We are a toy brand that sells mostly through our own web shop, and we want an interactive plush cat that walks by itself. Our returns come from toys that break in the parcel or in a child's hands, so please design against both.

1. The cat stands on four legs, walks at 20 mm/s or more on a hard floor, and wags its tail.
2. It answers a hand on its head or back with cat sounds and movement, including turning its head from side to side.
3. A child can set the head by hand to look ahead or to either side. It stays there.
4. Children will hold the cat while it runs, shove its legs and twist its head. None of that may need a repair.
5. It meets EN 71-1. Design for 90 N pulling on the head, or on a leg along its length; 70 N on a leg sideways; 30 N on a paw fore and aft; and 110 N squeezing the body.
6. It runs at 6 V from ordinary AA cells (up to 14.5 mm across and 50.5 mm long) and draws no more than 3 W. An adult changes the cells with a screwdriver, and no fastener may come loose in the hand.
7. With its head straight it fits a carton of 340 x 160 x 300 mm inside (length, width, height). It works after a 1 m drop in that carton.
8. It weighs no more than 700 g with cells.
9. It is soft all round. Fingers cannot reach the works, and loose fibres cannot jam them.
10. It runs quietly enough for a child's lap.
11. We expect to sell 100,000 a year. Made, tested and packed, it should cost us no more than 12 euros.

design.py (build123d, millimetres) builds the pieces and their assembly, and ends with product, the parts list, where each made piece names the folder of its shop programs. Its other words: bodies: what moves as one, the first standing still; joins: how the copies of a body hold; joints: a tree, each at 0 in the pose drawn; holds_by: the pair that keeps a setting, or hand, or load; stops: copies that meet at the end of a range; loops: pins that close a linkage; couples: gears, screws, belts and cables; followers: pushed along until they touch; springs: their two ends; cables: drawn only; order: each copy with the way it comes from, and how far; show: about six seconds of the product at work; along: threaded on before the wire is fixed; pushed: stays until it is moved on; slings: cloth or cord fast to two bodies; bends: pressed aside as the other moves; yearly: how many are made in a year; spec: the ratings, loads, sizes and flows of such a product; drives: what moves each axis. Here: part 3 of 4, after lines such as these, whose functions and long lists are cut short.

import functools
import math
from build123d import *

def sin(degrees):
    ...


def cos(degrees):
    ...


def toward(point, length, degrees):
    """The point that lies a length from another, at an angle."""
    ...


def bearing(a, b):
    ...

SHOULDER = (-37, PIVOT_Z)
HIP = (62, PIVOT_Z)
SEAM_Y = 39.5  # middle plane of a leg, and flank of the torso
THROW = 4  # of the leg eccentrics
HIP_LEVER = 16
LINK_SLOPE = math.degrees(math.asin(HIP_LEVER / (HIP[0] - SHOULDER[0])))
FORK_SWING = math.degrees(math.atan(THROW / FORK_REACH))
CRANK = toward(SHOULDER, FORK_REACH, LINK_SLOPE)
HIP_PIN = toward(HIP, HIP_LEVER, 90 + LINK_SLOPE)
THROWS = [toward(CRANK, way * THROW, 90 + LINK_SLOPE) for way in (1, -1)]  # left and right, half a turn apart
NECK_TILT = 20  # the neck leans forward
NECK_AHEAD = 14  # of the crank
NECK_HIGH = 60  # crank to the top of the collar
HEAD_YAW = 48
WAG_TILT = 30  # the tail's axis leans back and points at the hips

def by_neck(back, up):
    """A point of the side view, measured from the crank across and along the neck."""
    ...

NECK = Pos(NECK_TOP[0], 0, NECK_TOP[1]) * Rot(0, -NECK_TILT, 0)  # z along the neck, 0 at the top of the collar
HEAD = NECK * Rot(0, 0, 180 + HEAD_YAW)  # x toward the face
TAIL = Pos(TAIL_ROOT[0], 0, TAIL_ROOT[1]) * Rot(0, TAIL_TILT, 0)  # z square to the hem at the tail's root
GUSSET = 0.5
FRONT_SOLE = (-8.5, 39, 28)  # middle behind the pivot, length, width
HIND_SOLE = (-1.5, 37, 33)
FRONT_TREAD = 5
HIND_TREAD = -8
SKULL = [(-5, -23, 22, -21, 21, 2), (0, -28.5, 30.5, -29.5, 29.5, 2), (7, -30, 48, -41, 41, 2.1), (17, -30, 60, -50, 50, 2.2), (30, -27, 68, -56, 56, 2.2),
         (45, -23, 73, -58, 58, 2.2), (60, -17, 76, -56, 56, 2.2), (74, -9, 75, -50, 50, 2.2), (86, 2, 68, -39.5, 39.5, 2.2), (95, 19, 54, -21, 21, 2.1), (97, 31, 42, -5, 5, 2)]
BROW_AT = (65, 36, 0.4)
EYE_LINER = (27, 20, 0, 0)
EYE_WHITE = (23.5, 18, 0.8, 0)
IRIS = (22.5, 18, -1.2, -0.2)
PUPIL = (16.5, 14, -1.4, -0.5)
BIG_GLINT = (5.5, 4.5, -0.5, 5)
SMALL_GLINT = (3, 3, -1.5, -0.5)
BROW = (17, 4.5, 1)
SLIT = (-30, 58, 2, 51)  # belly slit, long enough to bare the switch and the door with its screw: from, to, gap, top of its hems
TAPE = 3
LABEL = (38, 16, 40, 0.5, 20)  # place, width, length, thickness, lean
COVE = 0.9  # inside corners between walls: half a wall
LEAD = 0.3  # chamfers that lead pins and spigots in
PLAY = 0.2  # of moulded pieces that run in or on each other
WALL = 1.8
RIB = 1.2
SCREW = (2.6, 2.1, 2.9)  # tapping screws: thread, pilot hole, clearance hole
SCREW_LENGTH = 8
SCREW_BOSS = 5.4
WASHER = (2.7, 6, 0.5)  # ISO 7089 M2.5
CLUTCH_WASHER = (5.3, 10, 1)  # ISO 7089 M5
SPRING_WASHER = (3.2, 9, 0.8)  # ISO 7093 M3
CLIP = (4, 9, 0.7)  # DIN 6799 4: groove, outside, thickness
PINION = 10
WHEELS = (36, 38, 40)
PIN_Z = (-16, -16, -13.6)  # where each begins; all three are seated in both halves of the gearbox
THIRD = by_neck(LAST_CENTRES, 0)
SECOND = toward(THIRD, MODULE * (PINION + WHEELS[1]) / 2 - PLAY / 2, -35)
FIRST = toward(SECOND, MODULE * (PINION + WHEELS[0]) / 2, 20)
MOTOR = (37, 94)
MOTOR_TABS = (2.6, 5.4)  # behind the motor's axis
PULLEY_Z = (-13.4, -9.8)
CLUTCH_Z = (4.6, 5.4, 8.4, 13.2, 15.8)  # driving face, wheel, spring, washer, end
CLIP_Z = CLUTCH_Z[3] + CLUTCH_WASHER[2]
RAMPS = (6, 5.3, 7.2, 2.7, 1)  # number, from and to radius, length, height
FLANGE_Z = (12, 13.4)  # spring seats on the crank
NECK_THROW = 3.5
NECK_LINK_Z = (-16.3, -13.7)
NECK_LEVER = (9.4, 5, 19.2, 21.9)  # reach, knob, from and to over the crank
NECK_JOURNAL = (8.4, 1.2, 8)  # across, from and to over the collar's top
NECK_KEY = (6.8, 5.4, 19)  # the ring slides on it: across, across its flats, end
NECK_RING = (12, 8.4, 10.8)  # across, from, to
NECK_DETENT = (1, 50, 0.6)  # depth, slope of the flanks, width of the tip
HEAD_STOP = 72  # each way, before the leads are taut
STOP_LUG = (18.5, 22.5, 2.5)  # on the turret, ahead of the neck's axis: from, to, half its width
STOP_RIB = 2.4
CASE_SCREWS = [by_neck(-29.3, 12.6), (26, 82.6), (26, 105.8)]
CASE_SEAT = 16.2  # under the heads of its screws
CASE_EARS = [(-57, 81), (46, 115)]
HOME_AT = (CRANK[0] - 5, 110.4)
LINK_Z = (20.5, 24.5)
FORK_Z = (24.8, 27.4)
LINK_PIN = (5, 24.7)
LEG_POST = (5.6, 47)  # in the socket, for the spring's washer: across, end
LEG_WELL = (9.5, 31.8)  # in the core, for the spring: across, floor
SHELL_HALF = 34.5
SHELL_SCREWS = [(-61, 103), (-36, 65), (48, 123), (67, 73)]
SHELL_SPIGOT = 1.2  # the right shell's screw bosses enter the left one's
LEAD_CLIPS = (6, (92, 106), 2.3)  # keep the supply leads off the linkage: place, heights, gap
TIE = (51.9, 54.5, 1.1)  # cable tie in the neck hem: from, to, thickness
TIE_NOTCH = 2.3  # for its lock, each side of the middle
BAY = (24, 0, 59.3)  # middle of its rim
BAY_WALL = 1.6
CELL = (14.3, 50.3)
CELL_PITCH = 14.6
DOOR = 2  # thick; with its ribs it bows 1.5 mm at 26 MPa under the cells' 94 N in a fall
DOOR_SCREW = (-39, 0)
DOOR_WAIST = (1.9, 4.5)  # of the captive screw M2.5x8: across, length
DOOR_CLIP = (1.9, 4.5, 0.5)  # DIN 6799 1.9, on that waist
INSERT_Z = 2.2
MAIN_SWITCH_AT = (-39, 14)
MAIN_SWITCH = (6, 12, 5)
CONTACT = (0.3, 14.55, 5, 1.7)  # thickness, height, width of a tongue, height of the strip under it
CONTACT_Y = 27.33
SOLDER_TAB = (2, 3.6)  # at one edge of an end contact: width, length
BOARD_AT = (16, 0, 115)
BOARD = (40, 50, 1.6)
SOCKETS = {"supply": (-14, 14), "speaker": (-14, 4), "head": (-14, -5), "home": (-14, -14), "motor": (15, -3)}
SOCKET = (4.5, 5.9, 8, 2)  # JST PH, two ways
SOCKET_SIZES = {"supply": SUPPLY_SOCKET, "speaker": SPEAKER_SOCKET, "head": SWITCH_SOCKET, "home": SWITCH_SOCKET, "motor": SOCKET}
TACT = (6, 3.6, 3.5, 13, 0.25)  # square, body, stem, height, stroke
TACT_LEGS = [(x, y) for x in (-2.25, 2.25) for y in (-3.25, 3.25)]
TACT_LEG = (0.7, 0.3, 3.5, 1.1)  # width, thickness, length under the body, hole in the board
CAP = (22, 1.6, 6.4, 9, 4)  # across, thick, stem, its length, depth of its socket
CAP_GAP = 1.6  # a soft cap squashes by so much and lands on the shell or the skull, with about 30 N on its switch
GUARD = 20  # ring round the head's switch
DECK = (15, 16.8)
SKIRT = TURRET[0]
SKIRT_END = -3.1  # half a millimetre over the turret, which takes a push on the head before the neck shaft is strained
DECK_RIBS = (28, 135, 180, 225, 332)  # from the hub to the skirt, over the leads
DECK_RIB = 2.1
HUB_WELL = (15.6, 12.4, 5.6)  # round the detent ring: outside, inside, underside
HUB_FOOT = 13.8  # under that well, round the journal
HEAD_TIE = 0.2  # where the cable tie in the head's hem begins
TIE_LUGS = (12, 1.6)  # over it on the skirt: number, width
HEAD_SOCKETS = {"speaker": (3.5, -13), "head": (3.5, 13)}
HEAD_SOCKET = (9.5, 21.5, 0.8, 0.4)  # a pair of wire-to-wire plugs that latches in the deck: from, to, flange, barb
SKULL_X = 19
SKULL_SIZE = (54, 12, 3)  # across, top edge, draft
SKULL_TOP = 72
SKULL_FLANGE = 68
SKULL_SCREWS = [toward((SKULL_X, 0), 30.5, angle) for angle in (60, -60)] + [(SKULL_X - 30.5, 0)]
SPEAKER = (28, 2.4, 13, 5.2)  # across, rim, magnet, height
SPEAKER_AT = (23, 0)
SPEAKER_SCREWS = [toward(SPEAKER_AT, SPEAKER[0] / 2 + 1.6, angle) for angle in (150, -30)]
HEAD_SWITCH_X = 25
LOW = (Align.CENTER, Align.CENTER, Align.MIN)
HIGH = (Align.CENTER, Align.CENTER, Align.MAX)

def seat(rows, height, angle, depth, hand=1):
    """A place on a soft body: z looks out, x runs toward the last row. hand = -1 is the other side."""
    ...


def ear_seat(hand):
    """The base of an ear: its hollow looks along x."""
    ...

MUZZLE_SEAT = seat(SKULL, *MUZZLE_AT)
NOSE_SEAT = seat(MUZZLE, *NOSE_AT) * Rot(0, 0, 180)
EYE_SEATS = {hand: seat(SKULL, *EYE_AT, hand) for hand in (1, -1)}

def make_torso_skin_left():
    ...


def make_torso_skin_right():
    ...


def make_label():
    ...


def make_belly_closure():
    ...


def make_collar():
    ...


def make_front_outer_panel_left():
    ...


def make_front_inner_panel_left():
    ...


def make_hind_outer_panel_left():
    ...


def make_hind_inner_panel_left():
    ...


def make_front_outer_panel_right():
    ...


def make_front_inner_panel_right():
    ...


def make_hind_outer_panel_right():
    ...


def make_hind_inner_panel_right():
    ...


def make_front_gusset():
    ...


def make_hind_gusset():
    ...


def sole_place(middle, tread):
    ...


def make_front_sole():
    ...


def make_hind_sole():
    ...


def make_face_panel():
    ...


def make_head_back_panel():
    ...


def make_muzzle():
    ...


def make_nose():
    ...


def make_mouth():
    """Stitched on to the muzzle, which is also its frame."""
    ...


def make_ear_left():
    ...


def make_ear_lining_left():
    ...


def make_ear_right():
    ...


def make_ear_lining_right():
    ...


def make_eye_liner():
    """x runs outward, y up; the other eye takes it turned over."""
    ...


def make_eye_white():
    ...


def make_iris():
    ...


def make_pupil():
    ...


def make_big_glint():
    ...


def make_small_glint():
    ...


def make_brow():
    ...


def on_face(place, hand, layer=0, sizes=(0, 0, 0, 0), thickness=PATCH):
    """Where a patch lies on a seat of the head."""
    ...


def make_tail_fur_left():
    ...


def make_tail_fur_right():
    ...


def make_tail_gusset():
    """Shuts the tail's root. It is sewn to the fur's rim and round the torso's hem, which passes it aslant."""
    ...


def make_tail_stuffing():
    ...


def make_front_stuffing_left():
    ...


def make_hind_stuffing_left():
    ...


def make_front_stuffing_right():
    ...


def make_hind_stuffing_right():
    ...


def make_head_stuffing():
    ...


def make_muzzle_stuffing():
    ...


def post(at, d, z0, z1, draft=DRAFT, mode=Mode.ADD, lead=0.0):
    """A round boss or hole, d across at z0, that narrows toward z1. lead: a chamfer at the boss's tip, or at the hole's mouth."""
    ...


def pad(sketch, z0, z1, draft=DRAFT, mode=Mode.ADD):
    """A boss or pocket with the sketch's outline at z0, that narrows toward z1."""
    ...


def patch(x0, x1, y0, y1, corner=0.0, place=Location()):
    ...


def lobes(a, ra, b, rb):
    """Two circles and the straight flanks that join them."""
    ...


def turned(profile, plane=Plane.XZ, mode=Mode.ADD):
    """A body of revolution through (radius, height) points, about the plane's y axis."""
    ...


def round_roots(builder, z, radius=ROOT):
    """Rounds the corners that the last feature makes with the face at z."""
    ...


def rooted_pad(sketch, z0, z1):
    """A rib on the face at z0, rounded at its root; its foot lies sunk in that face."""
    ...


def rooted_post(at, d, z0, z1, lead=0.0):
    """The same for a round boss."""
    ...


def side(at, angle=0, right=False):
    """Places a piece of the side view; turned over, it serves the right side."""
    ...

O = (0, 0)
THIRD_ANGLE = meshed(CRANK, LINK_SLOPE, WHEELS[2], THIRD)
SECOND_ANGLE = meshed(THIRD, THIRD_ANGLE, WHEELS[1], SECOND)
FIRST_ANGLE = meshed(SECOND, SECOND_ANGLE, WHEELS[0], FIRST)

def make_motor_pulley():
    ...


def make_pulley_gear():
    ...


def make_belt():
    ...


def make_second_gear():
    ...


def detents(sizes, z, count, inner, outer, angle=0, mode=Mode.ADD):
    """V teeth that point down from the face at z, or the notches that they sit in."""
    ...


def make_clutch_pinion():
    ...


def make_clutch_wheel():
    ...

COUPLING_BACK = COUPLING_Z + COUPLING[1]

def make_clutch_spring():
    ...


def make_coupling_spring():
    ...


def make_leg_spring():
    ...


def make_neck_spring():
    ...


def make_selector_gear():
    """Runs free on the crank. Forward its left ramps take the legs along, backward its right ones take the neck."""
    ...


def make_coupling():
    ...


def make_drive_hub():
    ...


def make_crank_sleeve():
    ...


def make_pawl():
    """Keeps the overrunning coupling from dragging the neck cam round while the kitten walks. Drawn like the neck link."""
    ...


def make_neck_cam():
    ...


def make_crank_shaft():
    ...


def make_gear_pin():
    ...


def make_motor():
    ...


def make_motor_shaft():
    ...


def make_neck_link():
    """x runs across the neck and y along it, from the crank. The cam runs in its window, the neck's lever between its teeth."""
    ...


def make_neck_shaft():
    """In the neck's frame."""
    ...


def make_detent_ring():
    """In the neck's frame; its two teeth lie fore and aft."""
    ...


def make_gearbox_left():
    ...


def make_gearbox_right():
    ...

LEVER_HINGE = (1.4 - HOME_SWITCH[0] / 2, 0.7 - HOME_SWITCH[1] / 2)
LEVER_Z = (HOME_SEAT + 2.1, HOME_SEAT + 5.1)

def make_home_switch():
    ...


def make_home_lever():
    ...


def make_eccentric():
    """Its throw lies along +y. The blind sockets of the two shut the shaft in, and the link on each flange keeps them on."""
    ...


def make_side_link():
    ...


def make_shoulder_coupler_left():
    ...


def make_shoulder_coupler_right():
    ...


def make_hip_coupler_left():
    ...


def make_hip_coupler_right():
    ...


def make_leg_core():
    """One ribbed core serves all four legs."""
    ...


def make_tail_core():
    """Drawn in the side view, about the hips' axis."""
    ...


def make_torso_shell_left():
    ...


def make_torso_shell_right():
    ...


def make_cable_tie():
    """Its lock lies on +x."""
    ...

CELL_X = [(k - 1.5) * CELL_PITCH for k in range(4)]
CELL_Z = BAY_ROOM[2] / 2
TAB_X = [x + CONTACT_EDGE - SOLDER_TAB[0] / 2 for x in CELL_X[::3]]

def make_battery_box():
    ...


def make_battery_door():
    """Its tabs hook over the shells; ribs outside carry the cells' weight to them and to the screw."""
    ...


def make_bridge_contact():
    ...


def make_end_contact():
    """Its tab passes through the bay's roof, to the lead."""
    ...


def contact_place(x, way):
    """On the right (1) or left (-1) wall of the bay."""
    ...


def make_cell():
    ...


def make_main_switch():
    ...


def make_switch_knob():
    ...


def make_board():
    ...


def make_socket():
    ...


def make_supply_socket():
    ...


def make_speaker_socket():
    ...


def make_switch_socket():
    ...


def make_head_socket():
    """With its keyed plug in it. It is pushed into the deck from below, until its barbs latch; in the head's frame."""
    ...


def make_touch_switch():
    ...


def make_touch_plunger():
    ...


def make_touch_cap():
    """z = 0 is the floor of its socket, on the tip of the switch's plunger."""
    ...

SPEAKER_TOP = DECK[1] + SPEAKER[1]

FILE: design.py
def make_head_carrier():
    """It turns on the neck shaft; the detent ring lies in the well of its hub."""
    (under, top), (journal, shoulder, _), (hub, well, floor), (lugs, lug) = DECK, NECK_JOURNAL, HUB_WELL, TIE_LUGS
    tie_top = HEAD_TIE + TIE[1] - TIE[0] + PLAY
    with BuildPart() as carrier:
        pad(lobes(O, SKIRT + 1.5, (SKULL_X, 0), SKULL_FLANGE / 2), under, top, 0)
        post(O, 2 * SKIRT + 0.4, under, SKIRT_END, 1)
        round_roots(carrier, under, COVE)
        for k in range(lugs):
            pad(patch(SKIRT - 1, SKIRT + TIE[2] + PLAY, -lug / 2, lug / 2, place=Rot(0, 0, 360 * (k + 0.5) / lugs)), under, tie_top)
        post(O, 2 * SKIRT - 3, SKIRT_END, under, 1, Mode.SUBTRACT)
        round_roots(carrier, under, COVE)
        pad(patch(3 - SKIRT, -SKIRT - 1, -TIE_NOTCH - 0.1, TIE_NOTCH + 0.1), SKIRT_END, tie_top, mode=Mode.SUBTRACT)
        post(O, hub, under, floor)
        round_roots(carrier, under, COVE)
        post(O, HUB_FOOT, floor, shoulder)
        for angle in DECK_RIBS:
            rooted_pad(patch(well / 2, SKIRT - 1, -DECK_RIB / 2, DECK_RIB / 2, place=Rot(0, 0, angle)), under, floor + 0.4)
        for way in (1, -1):
            rooted_pad(patch(STOP_LUG[0] - 1, SKIRT - 1, way * STOP_LUG[2], way * (STOP_LUG[2] + STOP_RIB), place=Rot(0, 0, way * HEAD_STOP)), under, SKIRT_END + 0.5)
        post(SPEAKER_AT, SPEAKER[0] + 4.5, top, SPEAKER_TOP - 0.1, 0)
        for at in SPEAKER_SCREWS:
            post(at, SCREW_BOSS + 0.6, top, SPEAKER_TOP - 0.1, 0)
        post(SPEAKER_AT, SPEAKER[0] + 0.2, top, SPEAKER_TOP, 0, Mode.SUBTRACT)
        post(O, well, top, NECK_RING[1], mode=Mode.SUBTRACT, lead=LEAD)
        post(O, journal + PLAY, shoulder, NECK_RING[1], mode=Mode.SUBTRACT)
        for angle in (0, HEAD_YAW, -HEAD_YAW):
            detents(NECK_DETENT, NECK_RING[1], 2, journal / 2 - 0.5, NECK_RING[0] / 2, angle, Mode.SUBTRACT)
        for at in SPEAKER_SCREWS + SKULL_SCREWS:
            rooted_post(at, SCREW_BOSS, under, under - 6.5)
            post(at, SCREW[1] + 0.1, SPEAKER_TOP, under - 5.3, mode=Mode.SUBTRACT)
        for angle in (-50, 0, 50, 150, 180, 210):
            post(toward(SPEAKER_AT, 8, angle), 2.6, under, top, 0, Mode.SUBTRACT)
        for x, y in HEAD_SOCKETS.values():
            wide, long = ((size + PLAY) / 2 for size in SOCKET[:2])
            pad(patch(x - wide, x + wide, y - long, y + long), under, top, 0, Mode.SUBTRACT)
    return carrier.part


def skull_body(inset):
    across, edge, draft = SKULL_SIZE
    with BuildPart() as body:
        post((SKULL_X, 0), across - 2 * inset, DECK[1], SKULL_TOP - inset, draft)
        fillet(body.edges().sort_by(Axis.Z)[-1], edge - inset)
    return body.part


def make_skull():
    size, guard_top = TACT[0] / 2, SKULL_TOP + TACT[3] + CAP[3] - CAP[4] - CAP_GAP
    with BuildPart() as skull:
        add(skull_body(0))
        post((HEAD_SWITCH_X, 0), GUARD, SKULL_TOP - WALL, guard_top)
        post((HEAD_SWITCH_X, 0), GUARD - 3, guard_top, SKULL_TOP, mode=Mode.SUBTRACT)
        round_roots(skull, SKULL_TOP, COVE)
        post((SKULL_X, 0), SKULL_FLANGE, DECK[1], DECK[1] + WALL, 0)
        fillet(skull.edges().group_by(Axis.Z)[2].sort_by(SortBy.RADIUS)[0], COVE)
        add(skull_body(WALL), mode=Mode.SUBTRACT)
        for at in SKULL_SCREWS:
            post(at, SCREW[2], DECK[1], DECK[1] + WALL, 0, Mode.SUBTRACT)
        for way in (1, -1):
            pad(patch(HEAD_SWITCH_X + way * (size + 0.05), HEAD_SWITCH_X + way * (size + RIB), -2, 2), SKULL_TOP, SKULL_TOP + 1.5, 0)
        for x, y in TACT_LEGS:
            post((HEAD_SWITCH_X + x, y), TACT_LEG[3] + PLAY, SKULL_TOP, SKULL_TOP - WALL, 0, Mode.SUBTRACT)
        for angle in range(120, 241, 30):
            post(toward((SKULL_X, 0), 9.5, angle), 2.4, SKULL_TOP - WALL, SKULL_TOP, 0, Mode.SUBTRACT)
    return skull.part


def make_speaker():
    """It faces down; z = 0 is its rim."""
    across, rim, magnet, high = SPEAKER
    with BuildPart() as speaker:
        turned([(across / 2, 0), (across / 2, rim), (across / 2 - 2, rim), (magnet / 2 + 1, rim + 0.8), (magnet / 2, high), (0, high), (0, 1), (3.5, 1.6), (across / 2 - 1.2, 0.6), (across / 2 - 1.2, 0)])
    return speaker.part


# ---------------------------------------------------------------- standard parts
def make_screw():
    d, length = SCREW[0], SCREW_LENGTH
    with BuildPart() as screw:
        turned([(0, -length), (0.25, -length), (d / 2, 2.08 - length), (d / 2, 0), (2.45, 0), (2.45, 1.25), (1.65, 2.16), (0, 2.16)])
    return screw.part


def plain_washer(bore, outside, thick):
    with BuildPart() as washer:
        Cylinder(outside / 2, thick, align=LOW)
        Cylinder(bore / 2, thick, align=LOW, mode=Mode.SUBTRACT)
    return washer.part


def make_washer():
    return plain_washer(*WASHER)


def make_clutch_washer():
    return plain_washer(*CLUTCH_WASHER)


def make_spring_washer():
    return plain_washer(*SPRING_WASHER)


def e_clip(groove, outside, thick):
    with BuildPart() as clip:
        add(plain_washer(groove, outside, thick))
        pad(patch(0, outside, -0.3 * groove, 0.3 * groove), 0, thick, 0, Mode.SUBTRACT)
    return clip.part


def make_clutch_clip():
    return e_clip(*CLIP)


def make_door_clip():
    return e_clip(*DOOR_CLIP)


def make_door_screw():
    """The clip on its waist keeps it in the door; the thread's end bears on the clip, and lifts the door as it is undone."""
    waist, long = DOOR_WAIST
    with BuildPart() as screw:
        turned([(0, -8), (0.95, -8), (1.25, -7.7), (1.25, -long), (waist / 2, -long), (waist / 2, 0), (2.5, 0), (2.5, 0.94), (1.45, 2.1), (0, 2.1)])
    return screw.part


def make_insert():
    with BuildPart() as insert:
        Cylinder(1.75, 4, align=HIGH)
        Cylinder(1.25, 4, align=HIGH, mode=Mode.SUBTRACT)
    return insert.part


# ---------------------------------------------------------------- places
MID = side(O)
STRIDE = -2 * FORK_SWING
LEGS = {"left shoulder": (SHOULDER, 0, False), "right shoulder": (SHOULDER, STRIDE, True), "left hip": (HIP, 0, False), "right hip": (HIP, 0, True)}
CORES = [side(at, angle + (FRONT_TREAD if at == SHOULDER else HIND_TREAD)) * Rot(0, 180 * right, 0) for at, angle, right in LEGS.values()]
SLEEVES = [Pos(at[0], SEAM_Y if right else -SEAM_Y, at[1]) * Rot(0, -angle, 0) for at, angle, right in LEGS.values()]
CRANKS = [side(CRANK, LINK_SLOPE, right) for right in (False, True)]
HIP_PINS = [side(HIP_PIN, 0, right) for right in (False, True)]
TOUCH = [Pos(*BOARD_AT) * Pos(0, 0, BOARD[2]), HEAD * Pos(HEAD_SWITCH_X, 0, SKULL_TOP)]
SWITCH_PLACE = Pos(*BAY) * Pos(*MAIN_SWITCH_AT, BAY_WALL)
MUZZLE_PLACE = HEAD * MUZZLE_SEAT
DOOR_PLACE = Pos(*BAY) * Pos(*DOOR_SCREW)
GUSSETS = [place * Rot(90, 0, 0) * Pos(0, 0, -GUSSET * right) for place, (_, _, right) in zip(SLEEVES, LEGS.values())]


def up(height):
    return Pos(0, 0, height)


if __name__ == "__main__":
    screw, washer, pin, core = make_screw(), make_washer(), make_gear_pin(), make_leg_core()
    coupling, coupling_spring, eccentric, side_link = make_coupling(), make_coupling_spring(), make_eccentric(), make_side_link()
    cell, bridge, end_contact, switch_socket = make_cell(), make_bridge_contact(), make_end_contact(), make_switch_socket()
    touch_switch, plunger, cap = make_touch_switch(), make_touch_plunger(), make_touch_cap()
    leg_spring, spring_washer, head_socket, tie = make_leg_spring(), make_spring_washer(), make_head_socket(), make_cable_tie()
    front_sole, hind_sole, front_gusset, hind_gusset, brow = make_front_sole(), make_hind_sole(), make_front_gusset(), make_hind_gusset(), make_brow()
    liner, white, iris, pupil, big_glint, small_glint = make_eye_liner(), make_eye_white(), make_iris(), make_pupil(), make_big_glint(), make_small_glint()
    eyes = EYE_SEATS.items()
    assembly = Compound(children=[
        MID * make_torso_shell_right(),  # Torso shell right-1
        MID * make_torso_shell_left(),  # Torso shell left-1
        *[side(at) * up(SHELL_SPIGOT + WALL) * screw for at in SHELL_SCREWS],  # Shell screw
        MID * make_gearbox_right(),  # Gearbox right-1
        MID * make_gearbox_left(),  # Gearbox left-1
        *[side(at) * up(CASE_SEAT) * screw for at in CASE_SCREWS],  # Gearbox screw
        *[side(at) * screw for at in CASE_EARS],  # Mounting screw
        side(MOTOR) * make_motor(),  # Motor-1
        side(MOTOR) * make_motor_shaft(),  # Motor shaft-1
        side(MOTOR) * make_motor_pulley(),  # Motor pulley-1
        MID * make_belt(),  # Belt-1
        *[side(at) * up(z) * pin for at, z in zip((FIRST, SECOND, THIRD), PIN_Z)],  # Gear pin
        side(FIRST, FIRST_ANGLE) * make_pulley_gear(),  # Pulley gear-1
        side(SECOND, SECOND_ANGLE) * make_second_gear(),  # Second gear-1
        side(THIRD, THIRD_ANGLE) * make_clutch_pinion(),  # Clutch pinion-1
        side(THIRD, THIRD_ANGLE) * make_clutch_wheel(),  # Clutch wheel-1
        side(THIRD) * up(CLUTCH_Z[2]) * make_clutch_spring(),  # Clutch spring-1
        side(THIRD) * up(CLUTCH_Z[3]) * make_clutch_washer(),  # Clutch washer-1
        side(THIRD) * up(CLIP_Z) * make_clutch_clip(),  # Clutch clip-1
        CRANKS[0] * make_crank_shaft(),  # Crank shaft-1
        CRANKS[0] * make_crank_sleeve(),  # Crank sleeve-1
        CRANKS[0] * make_drive_hub(),  # Drive hub-1
        CRANKS[0] * make_selector_gear(),  # Selector gear-1
        *[place * coupling for place in CRANKS],  # Coupling
        *[place * up(COUPLING_BACK) * coupling_spring for place in CRANKS],  # Coupling spring
        CRANKS[1] * make_neck_cam(),  # Neck cam-1
        side(CRANK, NECK_TILT) * make_neck_link(),  # Neck link-1
        side(CRANK, NECK_TILT) * make_pawl(),  # Pawl-1
        NECK * make_neck_shaft(),  # Neck shaft-1
        side(HOME_AT) * make_home_switch(),  # Home switch-1
        side(HOME_AT) * make_home_lever(),  # Home lever-1
        *[place * eccentric for place in CRANKS],  # Eccentric
        *[side(at, bearing(at, HIP_PIN), right) * side_link for at, right in zip(THROWS, (False, True))],  # Side link
        side(*LEGS["left shoulder"]) * make_shoulder_coupler_left(),  # Shoulder coupler left-1
        side(*LEGS["right shoulder"]) * make_shoulder_coupler_right(),  # Shoulder coupler right-1
        side(*LEGS["left hip"]) * make_hip_coupler_left(),  # Hip coupler left-1
        side(*LEGS["right hip"]) * make_hip_coupler_right(),  # Hip coupler right-1
        *[place * up(LINK_PIN[1]) * washer for place in HIP_PINS],  # Link washer
        *[place * up(LINK_PIN[1] + WASHER[2]) * screw for place in HIP_PINS],  # Link screw
        *[place * core for place in CORES],  # Leg core
        *[place * up(LEG_WELL[1]) * leg_spring for place in CORES],  # Leg spring
        *[place * up(LEG_POST[1]) * spring_washer for place in CORES],  # Leg washer
        *[place * up(LEG_POST[1] + SPRING_WASHER[2]) * screw for place in CORES],  # Leg screw
        side(HIP) * make_tail_core(),  # Tail core-1
        Pos(*BAY) * make_battery_box(),  # Battery box-1
        Pos(*BAY) * make_battery_door(),  # Battery door-1
        DOOR_PLACE * up(INSERT_Z) * Rot(180, 0, 0) * make_insert(),  # Door insert-1
        DOOR_PLACE * make_door_clip(),  # Door clip-1
        DOOR_PLACE * up(-DOOR) * Rot(180, 0, 0) * make_door_screw(),  # Door screw-1
        *[contact_place(x, way) * bridge for x, way in ((-CELL_PITCH, -1), (0, 1), (CELL_PITCH, -1))],  # Bridge contact
        *[contact_place(x, 1) * end_contact for x in CELL_X[::3]],  # End contact
        *[Pos(*BAY) * Pos(x, 0, CELL_Z) * Rot(90 if k % 2 else -90, 0, 0) * up(-CELL[1] / 2) * cell for k, x in enumerate(CELL_X)],  # Cell
        SWITCH_PLACE * make_main_switch(),  # Main switch-1
        SWITCH_PLACE * Pos(0, 1.5) * make_switch_knob(),  # Switch knob-1
        Pos(*BOARD_AT) * make_board(),  # Board-1
        TOUCH[0] * Pos(*SOCKETS["motor"]) * make_socket(),  # Socket-1
        TOUCH[0] * Pos(*SOCKETS["supply"]) * make_supply_socket(),  # Supply socket-1
        TOUCH[0] * Pos(*SOCKETS["speaker"]) * make_speaker_socket(),  # Speaker socket-1
        *[TOUCH[0] * Pos(*SOCKETS[name]) * switch_socket for name in ("head", "home")],  # Switch socket
        *[place * touch_switch for place in TOUCH],  # Touch switch
        *[place * plunger for place in TOUCH],  # Touch plunger
        *[place * up(TACT[3]) * cap for place in TOUCH],  # Touch cap
        HEAD * make_head_carrier(),  # Head carrier-1
        NECK * make_detent_ring(),  # Detent ring-1
        NECK * up(NECK_RING[2]) * make_neck_spring(),  # Neck spring-1
        NECK * up(NECK_KEY[2]) * spring_washer,  # Neck washer-1
        NECK * up(NECK_KEY[2] + SPRING_WASHER[2]) * screw,  # Neck screw-1
        *[HEAD * Pos(*at) * head_socket for at in HEAD_SOCKETS.values()],  # Head socket
        HEAD * Pos(*SPEAKER_AT, DECK[1]) * make_speaker(),  # Speaker-1
        *[HEAD * Pos(*at, SPEAKER_TOP) * screw for at in SPEAKER_SCREWS],  # Speaker screw
        HEAD * make_skull(),  # Skull-1
        *[HEAD * Pos(*at, DECK[1] + WALL) * screw for at in SKULL_SCREWS],  # Skull screw
        *[place * tie for place in (NECK * up(TIE[0] - NECK_HIGH), HEAD * up(HEAD_TIE) * Rot(0, 0, 180))],  # Cable tie
        NECK * make_torso_skin_left(),  # Torso skin left-1
        NECK * make_torso_skin_right(),  # Torso skin right-1
        Pos((SLIT[0] + SLIT[1]) / 2, SLIT[2] / 2, SLIT[3] - TAPE / 2 - 0.5) * Rot(90, 0, 0) * make_belly_closure(),  # Belly closure-1
        Pos(LABEL[0], 1.3, SLIT[3] - TAPE - 0.7) * Rot(90 + LABEL[4], 0, 0) * Pos(0, -LABEL[2] / 2) * make_label(),  # Label-1

        NECK * make_collar(),  # Collar-1
        SLEEVES[0] * make_front_outer_panel_left(),  # Front outer panel left-1
        SLEEVES[0] * make_front_inner_panel_left(),  # Front inner panel left-1
        SLEEVES[0] * make_front_stuffing_left(),  # Front stuffing left-1
        SLEEVES[1] * make_front_outer_panel_right(),  # Front outer panel right-1
        SLEEVES[1] * make_front_inner_panel_right(),  # Front inner panel right-1
        SLEEVES[1] * make_front_stuffing_right(),  # Front stuffing right-1
        SLEEVES[2] * make_hind_outer_panel_left(),  # Hind outer panel left-1
        SLEEVES[2] * make_hind_inner_panel_left(),  # Hind inner panel left-1
        SLEEVES[2] * make_hind_stuffing_left(),  # Hind stuffing left-1
        SLEEVES[3] * make_hind_outer_panel_right(),  # Hind outer panel right-1
        SLEEVES[3] * make_hind_inner_panel_right(),  # Hind inner panel right-1
        SLEEVES[3] * make_hind_stuffing_right(),  # Hind stuffing right-1
        *[place * sole_place(FRONT_SOLE[0], FRONT_TREAD) * front_sole for place in SLEEVES[:2]],  # Front sole
        *[place * sole_place(HIND_SOLE[0], HIND_TREAD) * hind_sole for place in SLEEVES[2:]],  # Hind sole
        *[place * front_gusset for place in GUSSETS[:2]],  # Front gusset
        *[place * hind_gusset for place in GUSSETS[2:]],  # Hind gusset
        TAIL * up(-GUSSET) * make_tail_gusset(),  # Tail gusset-1
        TAIL * make_tail_fur_left(),  # Tail fur left-1
        TAIL * make_tail_fur_right(),  # Tail fur right-1
        TAIL * make_tail_stuffing(),  # Tail stuffing-1
        HEAD * make_face_panel(),  # Face panel-1
        HEAD * make_head_back_panel(),  # Head back panel-1
        HEAD * make_head_stuffing(),  # Head stuffing-1
        MUZZLE_PLACE * make_muzzle(),  # Muzzle-1
        MUZZLE_PLACE * make_muzzle_stuffing(),  # Muzzle stuffing-1
        MUZZLE_PLACE * NOSE_SEAT * make_nose(),  # Nose-1
        MUZZLE_PLACE * make_mouth(),  # Mouth-1
        HEAD * ear_seat(1) * make_ear_left(),  # Ear left-1
        HEAD * ear_seat(1) * make_ear_lining_left(),  # Ear lining left-1
        HEAD * ear_seat(-1) * make_ear_right(),  # Ear right-1
        HEAD * ear_seat(-1) * make_ear_lining_right(),  # Ear lining right-1
        *[on_face(place, hand, 0, EYE_LINER) * liner for hand, place in eyes],  # Eye liner
        *[on_face(place, hand, 1, EYE_WHITE) * white for hand, place in eyes],  # Eye white
        *[on_face(place, hand, 2, IRIS) * iris for hand, place in eyes],  # Iris
        *[on_face(place, hand, 3, PUPIL) * pupil for hand, place in eyes],  # Pupil
        *[on_face(place, hand, 4, BIG_GLINT) * big_glint for hand, place in eyes],  # Big glint
        *[on_face(place, hand, 4, SMALL_GLINT) * small_glint for hand, place in eyes],  # Small glint
        *[on_face(seat(SKULL, *BROW_AT, hand), hand, thickness=BROW[2]) * brow for hand in (1, -1)],  # Brow
    ])


# ---------------------------------------------------------------- the product
def xyz(at, left=0.0):
    return [at[0], -left, at[1]]


def spot(place, x=0.0, y=0.0, z=0.0):
    return list((place * Pos(x, y, z)).position)


def way(place, x=0.0, y=0.0, z=1.0):
    return list((place * Pos(x, y, z)).position - place.position)


def copies(name, count):
    return [f"{name}-{k + 1}" for k in range(count)]


def made(material, finish, *names, **more):
    return {name: {"folder": name.lower().replace(" ", "_"), "material": material, "finish": finish, **more} for name in names}


def bought(what, *names, **more):
    return {name: {"bought": what, **more} for name in names}


def put(names, direction=None, travel=60, **more):
    return {"put": [names] if isinstance(names, str) else names, **({"from": direction, "travel": travel} if direction else {}), **more}


def wire(colour, points, head_points=(), d=1.0):
    """A wire through points of the torso, and on through points of the head."""
    run = [("torso", Vector(*p)) for p in points] + [("head", Vector(*spot(HEAD, *p))) for p in head_points]
    steps = [(b - a).normalized() for (_, a), (_, b) in zip(run, run[1:])]
    ways = [steps[0], *((a + b).normalized() for a, b in zip(steps, steps[1:])), steps[-1]]
    return {"d": d, "finish": f"{colour} plastic", "through": [[body, list(p), list(w)] for (body, p), w in zip(run, ways)]}


def plug(name, pole, toward_x):
    """From one way of a plug on the board, up and over."""
    _, _, high, apart = SOCKET_SIZES[name]
    x, y, z = spot(TOUCH[0], SOCKETS[name][0], SOCKETS[name][1] + pole * apart / 2, high)
    return [(x, y, z), (x, y, z + 0.6), (x + toward_x * 1.2, y, z + 3.4), (x + toward_x * 4.5, y, z + 4.6)]


def up_the_flank(pole):
    """Through the clips of the right shell and round the board's edge to the supply plug."""
    x, heights, gap = LEAD_CLIPS
    x -= pole * gap / 4
    return [(x, 31.4, heights[0] - 3), (x, 31.4, heights[1] + 3), (x, 29.5, 119), (8 - pole, 22, 127), *plug("supply", pole, 1)[::-1]]


def to_head(colour, name, pole, bow):
    """Forward under the back, up through the turret behind the neck shaft, and in a bow of (radius, angle, height), slack enough for the head's whole turn, to a socket in the deck."""
    x, y = HEAD_SOCKETS[name]
    lane = pole - y / 2
    return wire(colour, plug(name, pole, -1) + [(-18, (lane + SOCKETS[name][1] + pole) / 2, 126), spot(NECK, 17, lane, -19), spot(NECK, 11.2, lane, -10), spot(NECK, 11.2, lane, -2.5)],
                [*((*toward(O, radius, angle), z + pole / 2) for radius, angle, z in bow), (x, y + pole, HEAD_SOCKET[0] - 1.5), (x, y + pole, HEAD_SOCKET[0])], d=0.9)


def in_head(colour, name, pole, points):
    """From a plug in the deck."""
    x, y = HEAD_SOCKETS[name]
    return wire(colour, [], [(x, y + pole, HEAD_SOCKET[1]), (x, y + pole, HEAD_SOCKET[1] + 2), *points], d=0.9)


LEFT, RIGHT, UP, DOWN = [0, -1, 0], [0, 1, 0], [0, 0, 1], [0, 0, -1]
NECK_UP, NECK_BACK = way(NECK), way(NECK, 1, 0, 0)
WAG_UP = [sin(WAG_TILT), 0, cos(WAG_TILT)]
NECK_SWING = math.degrees(math.asin(NECK_THROW / NECK_LEVER[0]))
HIP_SWING = math.degrees(math.asin(THROW / HIP_LEVER)) + 0.6
LINK_MID, FORK_MID = sum(LINK_Z) / 2, sum(FORK_Z) / 2
WHITE, PINK = "#f6f4f0 fabric", "#f28a98 fabric"
LIMBS = {"left shoulder": ("Front", "left", 1), "right shoulder": ("Front", "right", 2), "left hip": ("Hind", "left", 1), "right hip": ("Hind", "right", 2)}
FACE_LAYERS = ["Eye liner", "Eye white", "Iris", "Pupil", "Big glint", "Small glint"]
TABS = [spot(Pos(*BAY), x, CONTACT_Y, CONTACT[1] + SOLDER_TAB[1] - 0.6) for x in TAB_X]
BOARD_SOCKETS = ["Socket-1", "Supply socket-1", "Speaker socket-1", *copies("Switch socket", 2)]
SWITCH_PINS = [spot(SWITCH_PLACE, 0, y, MAIN_SWITCH[2] + 1.8) for y in (0, 3)]


def limb(name):
    """Outer panel, inner panel, stuffing, sole and gusset of a leg."""
    end, hand, k = LIMBS[name]
    return [f"{end} outer panel {hand}-1", f"{end} inner panel {hand}-1", f"{end} stuffing {hand}-1", f"{end} sole-{k}", f"{end} gusset-{k}"]


def leg_steps(k, name):
    outer, inner, stuffing, velour, gusset = limb(name)
    out = RIGHT if LEGS[name][2] else LEFT
    down = way(SLEEVES[k], 0, 0, -1)
    return [put(gusset, out, 20), *[put(f"Leg {piece}-{k + 1}", out, 40) for piece in ("core", "spring", "washer", "screw")], put(outer, out, 40),
            put(inner, path=[[0, -13 * out[1], 0], [70 * v for v in down]]), put(stuffing, in_place="poured"), put(velour, down, 20)]


def link_group(k, hand, out):
    return {"group": f"{hand} link", "steps": [put(f"Hip coupler {hand}-1"), put(f"Side link-{k}", out, 30), put(f"Link washer-{k}", out, 30), put(f"Link screw-{k}", out, 30)]}


def eye_steps(k, hand):
    out = way(HEAD * EYE_SEATS[hand])
    return [put(f"{name}-{k}", out, 10) for name in FACE_LAYERS] + [put(f"Brow-{k}", way(HEAD * seat(SKULL, *BROW_AT, hand)), 10)]


product = {
    "name": "Interactive plush kitten",
    "yearly": 100000,
    "pieces": {
        **made("ABS", "#eeeeea plastic", "Torso shell right", "Torso shell left", "Battery box", "Battery door", "Head carrier", "Skull"),
        **made("polycarbonate (PC)", "#eeeeea plastic", "Leg core"),
        **made("TPE", "#d9d9d4 plastic", "Touch cap"),
        **made("ABS", "#e6dfc8 plastic", "Gearbox right", "Gearbox left"),
        **made("acetal (POM)", "#fafafa plastic", "Motor pulley", "Pulley gear", "Clutch pinion", "Clutch wheel", "Coupling", "Crank sleeve", "Drive hub",
               "Eccentric", "Neck link", "Detent ring", "Hip coupler left", "Hip coupler right"),
        **made("acetal (POM)", "#fafafa plastic", "Pawl", flexible=True),
        **made("PA6", "#e8cf8c plastic", "Second gear", "Selector gear", "Neck cam", "Neck shaft", "Side link", "Shoulder coupler left", "Shoulder coupler right"),
        **made("TPU", "#f0f0f0 plastic", "Tail core"),
        **made("steel C45", "zinc steel", "Crank shaft"),
        **made("stainless steel 304", "stainless steel", "Clutch spring", "Coupling spring", "Leg spring", "Neck spring"),
        **made("stainless spring steel 301", "nickel", "Bridge contact", "End contact", flexible=True),
        **made("FR4", "green", "Board"),
        **made("fabric", WHITE, "Torso skin left", "Torso skin right", "Face panel", "Head back panel", "Ear left", "Ear right", "Eye white", "Big glint", "Small glint",
               "Tail fur left", "Tail fur right", "Tail gusset", "Front gusset", "Hind gusset",
               *(f"{end} {face} panel {hand}" for end in ("Front", "Hind") for face in ("outer", "inner") for hand in ("left", "right"))),
        **made("fabric", "#f1ede0 fabric", "Muzzle", "Label"),
        **made("fabric", "#d8d4c8 fabric", "Belly closure"),
        **made("fabric", PINK, "Front sole", "Hind sole", "Ear lining left", "Ear lining right", "Nose"),
        **made("fabric", "#d81b7a fabric", "Collar"),
        **made("fabric", "#151515 fabric", "Eye liner", "Pupil"),
        **made("fabric", "#1a86c0 fabric", "Iris"),
        **made("fabric", "#8c8a8e fabric", "Brow"),
        **bought("pink embroidery thread", "Mouth", material="fabric", finish=PINK, grams=0.05),
        **bought("polyester fibre stuffing", "Head stuffing", material="foam", finish=WHITE, grams=20),
        **bought("polyester fibre stuffing for the muzzle", "Muzzle stuffing", material="foam", finish=WHITE, grams=1),
        **bought("polyester fibre stuffing for the tail", "Tail stuffing", material="foam", finish=WHITE, grams=7),
        **{f"{end} stuffing {hand}": {"bought": f"polyester fibre stuffing for the {hand} {end.lower()} leg", "material": "foam", "finish": WHITE, "grams": 4}
           for end in ("Front", "Hind") for hand in ("left", "right")},
        **bought("brushed DC motor, size 130, 6 V 1.3 W, with suppression capacitors", "Motor", material="steel", finish="zinc steel", grams=17),
        **bought("brushed DC motor, size 130, 6 V 1.3 W, with suppression capacitors", "Motor shaft", material="steel", finish="steel", grams=0.85),
        **bought("round rubber belt 1.2 x 70", "Belt", material="rubber", finish="black rubber", grams=0.1),
        **bought("lever microswitch 12.8 x 5.8, 30 V 1 A", "Home switch", material="plastic", finish="black plastic", grams=0.6),
        **bought("lever microswitch 12.8 x 5.8, 30 V 1 A", "Home lever", material="steel", finish="stainless steel", grams=0.13),
        **bought("slide switch 12 x 6, 12 V 2 A", "Main switch", material="steel", finish="zinc steel", grams=0.8),
        **bought("slide switch 12 x 6, 12 V 2 A", "Switch knob", material="plastic", finish="black plastic", grams=0.1),
        **bought("tact switch 6 x 6 x 13, 12 V 50 mA", "Touch switch", "Touch plunger", material="plastic", finish="black plastic", grams=0.2),
        **bought("JST PH header and plug, 2 ways, 2 A", "Socket", material="plastic", finish="#f2ecd8 plastic", grams=0.3),
        **bought("JST EH header and plug, 2 ways, 3 A", "Supply socket", material="plastic", finish="#f2ecd8 plastic", grams=0.35),
        **bought("JST ZH header and plug, 3 ways, 1 A", "Speaker socket", material="plastic", finish="#f2ecd8 plastic", grams=0.2),
        **bought("JST ZH header and plug, 2 ways, 1 A", "Switch socket", material="plastic", finish="#f2ecd8 plastic", grams=0.15),
        **bought("panel-mount wire-to-wire socket and keyed plug, 2 ways, 2 A", "Head socket", material="PA6", finish="#f2ecd8 plastic", grams=0.4),
        **bought("speaker 28 mm, 8 ohm 0.25 W", "Speaker", material="plastic", finish="#1f3d2b plastic", grams=5),
        **bought("nylon cable tie 2.5 x 200", "Cable tie", material="PA6", finish="white plastic", grams=0.6, flexible=True),
        **bought("CELL AA", "Cell"),
        **bought("ISO2338 2x32", "Gear pin"),
        **bought("TAPPING 2.6x8", "Shell screw", "Gearbox screw", "Mounting screw", "Link screw", "Leg screw", "Neck screw", "Speaker screw", "Skull screw"),
        **bought("ISO7089 M2.5", "Link washer"),
        **bought("large washer ISO 7093, 3.2 x 9 x 0.8", "Leg washer", "Neck washer", material="steel", finish="zinc steel", grams=0.35),
        **bought("ISO7089 M5", "Clutch washer"),
        **bought("DIN6799 4", "Clutch clip"),
        **bought("captive pan head screw M2.5 x 8, waisted", "Door screw", material="steel", finish="zinc steel", grams=0.45,
                 threads=[{"male": True, "d": 2.5, "pitch": 0.45, "from": [0, 0, -DOOR_WAIST[1]], "to": [0, 0, -8]}]),
        **bought("DIN6799 1.9", "Door clip"),
        **bought("INSERT M2.5x4", "Door insert"),
    },
    "bodies": {
        "torso": ["Torso shell right-1"],
        "rotor": ["Motor shaft-1", "Motor pulley-1"],
        "first gear": ["Pulley gear-1"],
        "second gear": ["Second gear-1"],
        "clutch": ["Clutch pinion-1", "Clutch wheel-1", "Clutch spring-1", "Clutch washer-1", "Clutch clip-1"],
        "crank": ["Crank shaft-1", "Crank sleeve-1", "Drive hub-1", "Selector gear-1", "Coupling-1", "Coupling spring-1", *copies("Eccentric", 2)],
        "neck cam": ["Neck cam-1", "Coupling spring-2"],
        "neck coupling": ["Coupling-2"],
        "neck link": ["Neck link-1"],
        "left link": ["Side link-1"],
        "right link": ["Side link-2"],
        **{f"{name} leg": [f"{name.split()[1].capitalize()} coupler {LIMBS[name][1]}-1", *(f"Leg {piece}-{k + 1}" for piece in ("core", "spring", "washer", "screw")), *limb(name),
                           *([f"Link washer-{k - 1}", f"Link screw-{k - 1}"] if k > 1 else [])] for k, name in enumerate(LEGS)},
        "tail": ["Tail core-1", "Tail fur left-1", "Tail fur right-1", "Tail gusset-1", "Tail stuffing-1"],
        "neck shaft": ["Neck shaft-1", "Neck spring-1", "Neck washer-1", "Neck screw-1"],
        "detent ring": ["Detent ring-1"],
        "head": ["Head carrier-1", "Cable tie-2", *copies("Head socket", 2), "Speaker-1", *copies("Speaker screw", 2), "Skull-1", *copies("Skull screw", 3), "Touch switch-2",
                 "Face panel-1", "Head back panel-1", "Head stuffing-1", "Muzzle-1", "Muzzle stuffing-1", "Nose-1", "Mouth-1", "Ear left-1", "Ear right-1",
                 "Ear lining left-1", "Ear lining right-1", *(copy for name in (*FACE_LAYERS, "Brow") for copy in copies(name, 2))],
        "back button": ["Touch plunger-1", "Touch cap-1"],
        "head button": ["Touch plunger-2", "Touch cap-2"],
        "switch knob": ["Switch knob-1"],
        "home lever": ["Home lever-1"],
    },
    "joins": [
        ["Motor pulley-1", "Motor shaft-1", "press"],
        *[[copy, "Crank shaft-1", "press"] for copy in copies("Eccentric", 2)],
        ["Home switch-1", "Gearbox left-1", "glue"], ["Main switch-1", "Battery box-1", "glue"],
        ["Door clip-1", "Door screw-1", "snap"],
        ["Door insert-1", "Battery box-1", "press"],  # knurled and set with heat
        *[[copy, "Battery box-1", "press"] for copy in copies("Bridge contact", 3) + copies("End contact", 2)],
        *[[f"Touch cap-{k}", f"Touch plunger-{k}", "press"] for k in (1, 2)],
        *[[copy, "Board-1", "solder"] for copy in (*BOARD_SOCKETS, "Touch switch-1")],
        *[[copy, "Head carrier-1", "snap"] for copy in copies("Head socket", 2)],
        ["Touch switch-2", "Skull-1", "glue"], ["Cable tie-1", "Torso shell right-1", "tie"], ["Cable tie-2", "Head carrier-1", "tie"],
        # The ties run in the sewn hems of neck and head
        ["Cable tie-1", "Torso skin left-1", "sew"], ["Cable tie-2", "Face panel-1", "sew"], ["Cable tie-2", "Head back panel-1", "sew"],
        ["Torso skin left-1", "Torso skin right-1", "sew"], ["Collar-1", "Torso skin left-1", "sew"],
        ["Belly closure-1", "Torso skin right-1", "sew"], ["Label-1", "Torso skin right-1", "sew"],
        *[[limb(name)[k], limb(name)[0], "sew"] for name in LEGS for k in (1, 3, 4)],
        *[[limb(name)[4], other, "sew"] for name in LEGS for other in (limb(name)[1], f"Torso skin {LIMBS[name][1]}-1")],
        ["Tail fur left-1", "Tail fur right-1", "sew"],
        *[["Tail gusset-1", f"{panel} {hand}-1", "sew"] for panel in ("Tail fur", "Torso skin") for hand in ("left", "right")],
        ["Face panel-1", "Head back panel-1", "sew"], ["Muzzle-1", "Face panel-1", "sew"], ["Nose-1", "Muzzle-1", "sew"], ["Mouth-1", "Muzzle-1", "sew"],
        *[[f"Ear {hand}-1", other, "sew"] for hand in ("left", "right") for other in ("Head back panel-1", f"Ear lining {hand}-1")],
        *[[f"{a}-{k}", f"{b}-{k}", "sew"] for k in (1, 2) for a, b in (*zip(FACE_LAYERS[1:5], FACE_LAYERS), ("Small glint", "Pupil"))],
        *[[f"{name}-{k}", "Face panel-1", "sew"] for k in (1, 2) for name in ("Eye liner", "Brow")],
    ],
    "joints": [
        {"name": "walk", "type": "hinge", "on": "torso", "moves": "crank", "at": xyz(CRANK), "axis": LEFT},
        {"name": "look", "type": "hinge", "on": "torso", "moves": "neck cam", "at": xyz(CRANK, -FLANGE_Z[0]), "axis": RIGHT, "holds_by": ["Pawl-1", "Neck cam-1"]},
        {"name": "clutch shaft", "type": "hinge", "on": "torso", "moves": "clutch", "at": xyz(THIRD), "axis": LEFT},
        {"name": "second shaft", "type": "hinge", "on": "torso", "moves": "second gear", "at": xyz(SECOND), "axis": LEFT},
        {"name": "first shaft", "type": "hinge", "on": "torso", "moves": "first gear", "at": xyz(FIRST, PULLEY_Z[1]), "axis": LEFT},
        {"name": "motor", "type": "hinge", "on": "torso", "moves": "rotor", "at": xyz(MOTOR), "axis": LEFT},
        {"name": "overrun", "type": "slide", "on": "neck cam", "moves": "neck coupling", "at": xyz(CRANK, -COUPLING_BACK), "axis": RIGHT, "range": [0, RAMPS[4] + 0.2]},
        {"name": "left shoulder", "type": "hinge", "on": "torso", "moves": "left shoulder leg", "at": xyz(SHOULDER, SHELL_HALF), "axis": LEFT, "range": [STRIDE - 0.5, 0.5]},
        {"name": "right shoulder", "type": "hinge", "on": "torso", "moves": "right shoulder leg", "at": xyz(SHOULDER, -SHELL_HALF), "axis": LEFT, "range": [-0.5, 0.5 - STRIDE]},
        *[{"name": f"{hand} hip", "type": "hinge", "on": "torso", "moves": f"{hand} hip leg", "at": xyz(HIP, s * SHELL_HALF), "axis": LEFT, "range": [-HIP_SWING, HIP_SWING]}
          for hand, s in (("left", 1), ("right", -1))],
        *[{"name": f"{hand} ring", "type": "hinge", "on": "crank", "moves": f"{hand} link", "at": xyz(at, s * LINK_MID), "axis": LEFT} for hand, s, at in zip(("left", "right"), (1, -1), THROWS)],
        {"name": "neck slide", "type": "slide", "on": "torso", "moves": "neck link", "at": xyz(CRANK, sum(NECK_LINK_Z) / 2), "axis": NECK_BACK, "range": [-NECK_THROW - PLAY, NECK_THROW + PLAY]},
        {"name": "neck", "type": "hinge", "on": "torso", "moves": "neck shaft", "at": spot(NECK), "axis": NECK_UP, "range": [-NECK_SWING - 0.3, NECK_SWING + 0.3]},
        {"name": "neck click", "type": "hinge", "on": "neck shaft", "moves": "head", "at": spot(NECK, z=NECK_JOURNAL[2] / 2), "axis": NECK_UP, "range": [-HEAD_STOP - HEAD_YAW, HEAD_STOP - HEAD_YAW],
         "holds_by": ["Detent ring-1", "Head carrier-1"]},
        {"name": "detent", "type": "slide", "on": "neck shaft", "moves": "detent ring", "at": spot(NECK, z=NECK_RING[1]), "axis": NECK_UP, "range": [0, NECK_DETENT[0] + PLAY]},
        {"name": "wag", "type": "hinge", "on": "torso", "moves": "tail", "at": xyz(toward(HIP, 34, 90 - WAG_TILT)), "axis": WAG_UP, "range": [-22, 22]},
        {"name": "back touch", "type": "slide", "on": "torso", "moves": "back button", "at": spot(TOUCH[0]), "axis": DOWN, "range": [0, TACT[4]], "holds_by": ["Touch switch-1", "Touch plunger-1"]},
        {"name": "head touch", "type": "slide", "on": "head", "moves": "head button", "at": spot(TOUCH[1]), "axis": way(NECK, z=-1), "range": [0, TACT[4]], "holds_by": ["Touch switch-2", "Touch plunger-2"]},
        {"name": "home", "type": "hinge", "on": "torso", "moves": "home lever", "at": spot(side(HOME_AT), *LEVER_HINGE, sum(LEVER_Z) / 2), "axis": LEFT, "range": [-14, 0.5]},
        {"name": "power", "type": "slide", "on": "torso", "moves": "switch knob", "at": spot(SWITCH_PLACE), "axis": LEFT, "range": [0, 3], "holds_by": ["Main switch-1", "Switch knob-1"]},
    ],
    "stops": [{"joint": "neck click", "at": s * HEAD_STOP - HEAD_YAW, "between": ["Head carrier-1", f"Torso shell {hand}-1"]} for s, hand in ((1, "right"), (-1, "left"))],
    "loops": [
        *[{"type": "slot", "between": [f"{hand} shoulder leg", "crank"], "at": xyz(at, s * FORK_MID), "axis": LEFT, "along": xyz(toward(O, 1, bearing(SHOULDER, at)))}
          for hand, s, at in zip(("left", "right"), (1, -1), THROWS)],
        *[{"between": [f"{hand} link", f"{hand} hip leg"], "at": xyz(HIP_PIN, s * LINK_MID), "axis": LEFT} for hand, s in (("left", 1), ("right", -1))],
        {"type": "slot", "between": ["neck link", "neck cam"], "at": xyz(by_neck(0, NECK_THROW), sum(NECK_LINK_Z) / 2), "axis": LEFT, "along": NECK_UP},
        {"type": "slot", "between": ["neck link", "neck shaft"], "at": xyz(by_neck(-NECK_AHEAD, sum(NECK_LEVER[2:]) / 2), -NECK_LEVER[0]), "axis": NECK_UP, "along": LEFT},
    ],
    "couples": [
        {"follows": "clutch shaft", "drive": "walk", "ratio": -WHEELS[2] / PINION, "between": ["Clutch pinion-1", "Selector gear-1"]},
        {"follows": "second shaft", "drive": "clutch shaft", "ratio": -WHEELS[1] / PINION, "between": ["Second gear-1", "Clutch wheel-1"]},
        {"follows": "first shaft", "drive": "second shaft", "ratio": -WHEELS[0] / PINION, "between": ["Pulley gear-1", "Second gear-1"]},
        {"follows": "motor", "drive": "first shaft", "between": ["Motor pulley-1", "Pulley gear-1"], "belt": "Belt-1"},
    ],
    "followers": [
        {"joint": "overrun", "between": ["Coupling-2", "Selector gear-1"], "toward": -1},
        {"joint": "detent", "between": ["Detent ring-1", "Head carrier-1"], "toward": -1},
        {"joint": "wag", "between": ["Tail core-1", "Hip coupler left-1"], "pushed": True},
        {"joint": "home", "between": ["Home lever-1", "Side link-1"], "toward": -1},
    ],
    "bends": [["Pawl-1", "Neck cam-1"]],
    "slings": [*[[limb(name)[4], "torso", f"{name} leg"] for name in LEGS], ["Tail gusset-1", "torso", "tail"]],
    "springs": [
        {"copy": "Clutch spring-1", "from": ["clutch", xyz(THIRD, CLUTCH_Z[2])], "to": ["clutch", xyz(THIRD, CLUTCH_Z[3])]},
        {"copy": "Coupling spring-1", "from": ["crank", xyz(CRANK, COUPLING_BACK)], "to": ["crank", xyz(CRANK, FLANGE_Z[0])]},
        {"copy": "Coupling spring-2", "from": ["neck coupling", xyz(CRANK, -COUPLING_BACK)], "to": ["neck cam", xyz(CRANK, -FLANGE_Z[0])]},
        {"copy": "Neck spring-1", "from": ["detent ring", spot(NECK, z=NECK_RING[2])], "to": ["neck shaft", spot(NECK, z=NECK_KEY[2])]},
        *[{"copy": f"Leg spring-{k + 1}", "from": [f"{name} leg", spot(CORES[k], z=LEG_WELL[1])], "to": [f"{name} leg", spot(CORES[k], z=LEG_POST[1])]} for k, name in enumerate(LEGS)],
    ],
    # The one motor turns the selector gear. Forward, its left coupling takes the crank along (walk); backward, its right one takes the neck cam (look) at the same speed and torque.
    # 1.5 mN m at 7400 rpm on the 5.6 V behind the diode, through 137 to 1 at 65%, is 0.13 N m at 54 rpm; walking takes 0.03, and 0.1 for moments on carpet. The slip clutch sets the peak.
    "drives": [
        {"joint": "walk", "by": ["Motor-1", "Motor shaft-1"], "rated": 0.13, "peak": 0.3, "speed": 320},
    ],
    # Rails: 6 V from four AA cells, through the main switch, a 0.75 A resettable fuse and a diode against reversed cells, 0.2 to 0.45 A running and no more than 0.5 A at the start; 3.3 V from the board's regulator, 20 mA.
    # Motor: H-bridge of four MOSFETs, 4 A, behind a 0.5 A resettable fuse of its own that trips by 1 A; plug "motor", red and black.
    # The controller reads the motor's current on a shunt and chops its voltage to keep the cells within 0.5 A. It stops the motor after 0.5 s at that limit, and each routine ends after 10 s.
    # Speaker: speech chip with a bridge of four transistors on the 6 V rail, 0.23 W; plug "speaker", two yellow leads through the neck to a socket in the head.
    # Inputs of the controller: home switch, plug "home", two white leads; head switch, plug "head", two brown leads through the neck to a socket in the head; back switch on the board.
    # There is no brake, encoder, fan or stop button: the main switch cuts everything.
    "cables": [
        wire("red", [TABS[0], (5.5, 23, 76.8), (0, 21, 76.6), (-7, 21, 76.3), (-12, 20.8, 73.5), (-14.6, 19, 69.6), SWITCH_PINS[1]], d=1.2),
        wire("red", [SWITCH_PINS[0], (-12, 15.5, 68.6), (-10.3, 21, 69), (-9.8, 27, 69.5), (-6, 30.8, 72), (2, 31.3, 79), *up_the_flank(1)], d=1.2),
        wire("black", [TABS[1], (46, 29.5, 81.5), (36, 31.2, 84), (12, 31.4, 84), *up_the_flank(-1)], d=1.2),
        *[wire(colour, [(MOTOR[0] + tab, y, z) for y, z in ((-13.9, 105.2), (-8, 105.4), (-3.6, 107.6), (-2.5, 112), (-3 + pole, 123))] + plug("motor", pole, 1)[::-1], d=1.2)
          for colour, tab, pole in zip(("red", "black"), MOTOR_TABS, (-1, 1))],
        *[wire("white", [(HOME_AT[0] + 5 * pole, -sum(LEVER_Z) / 2, z) for z in (116.4, 118.5)] + [(HOME_AT[0] + 5 * pole + 5, -20 + pole, 125), *plug("home", -pole, -1)[::-1]], d=0.9) for pole in (1, -1)],
        *[to_head("yellow", "speaker", pole, [(13.5, 178, 1.2), (15, 205, 2), (15.5, 238, 2.5), (14.5, 268, 4)]) for pole in (1, -1)],
        *[to_head("brown", "head", pole, [(15.5, 113, 0.5), (17, 128, 1), (14, 142, 1.8), (10, 130, 2.8), (9.5, 105, 3.8), (12, 84, 4.6)]) for pole in (1, -1)],
        *[in_head("yellow", "speaker", pole, [(6.5, pole - 11, 27.5), (11, 1.5 * pole - 6.5, 25.5), (14, 1.5 * pole - 4, SPEAKER_TOP + 0.6)]) for pole in (1, -1)],
        # The head switch's leads are long enough to plug in before the skull goes on
        *[in_head("brown", "head", pole, [(14, 14 + pole, 32), (34, 6 + pole, 36), (32, pole - 12, 42), (12, pole - 11, 48), (12 + pole, 5, 56), (HEAD_SWITCH_X + x, y, 64), (HEAD_SWITCH_X + x, y, SKULL_TOP - 3)])
          for pole, (x, y) in zip((-1, 1), TACT_LEGS[1::2])],
    ],
    "order": [
        put("Torso shell right-1"),
        put("Tail core-1", LEFT),
        # The right couplers stand in their bearings in the shell, and the left ones on the gearbox's pilots
        put("Shoulder coupler right-1", LEFT), link_group(2, "right", RIGHT), put("@right link", LEFT),
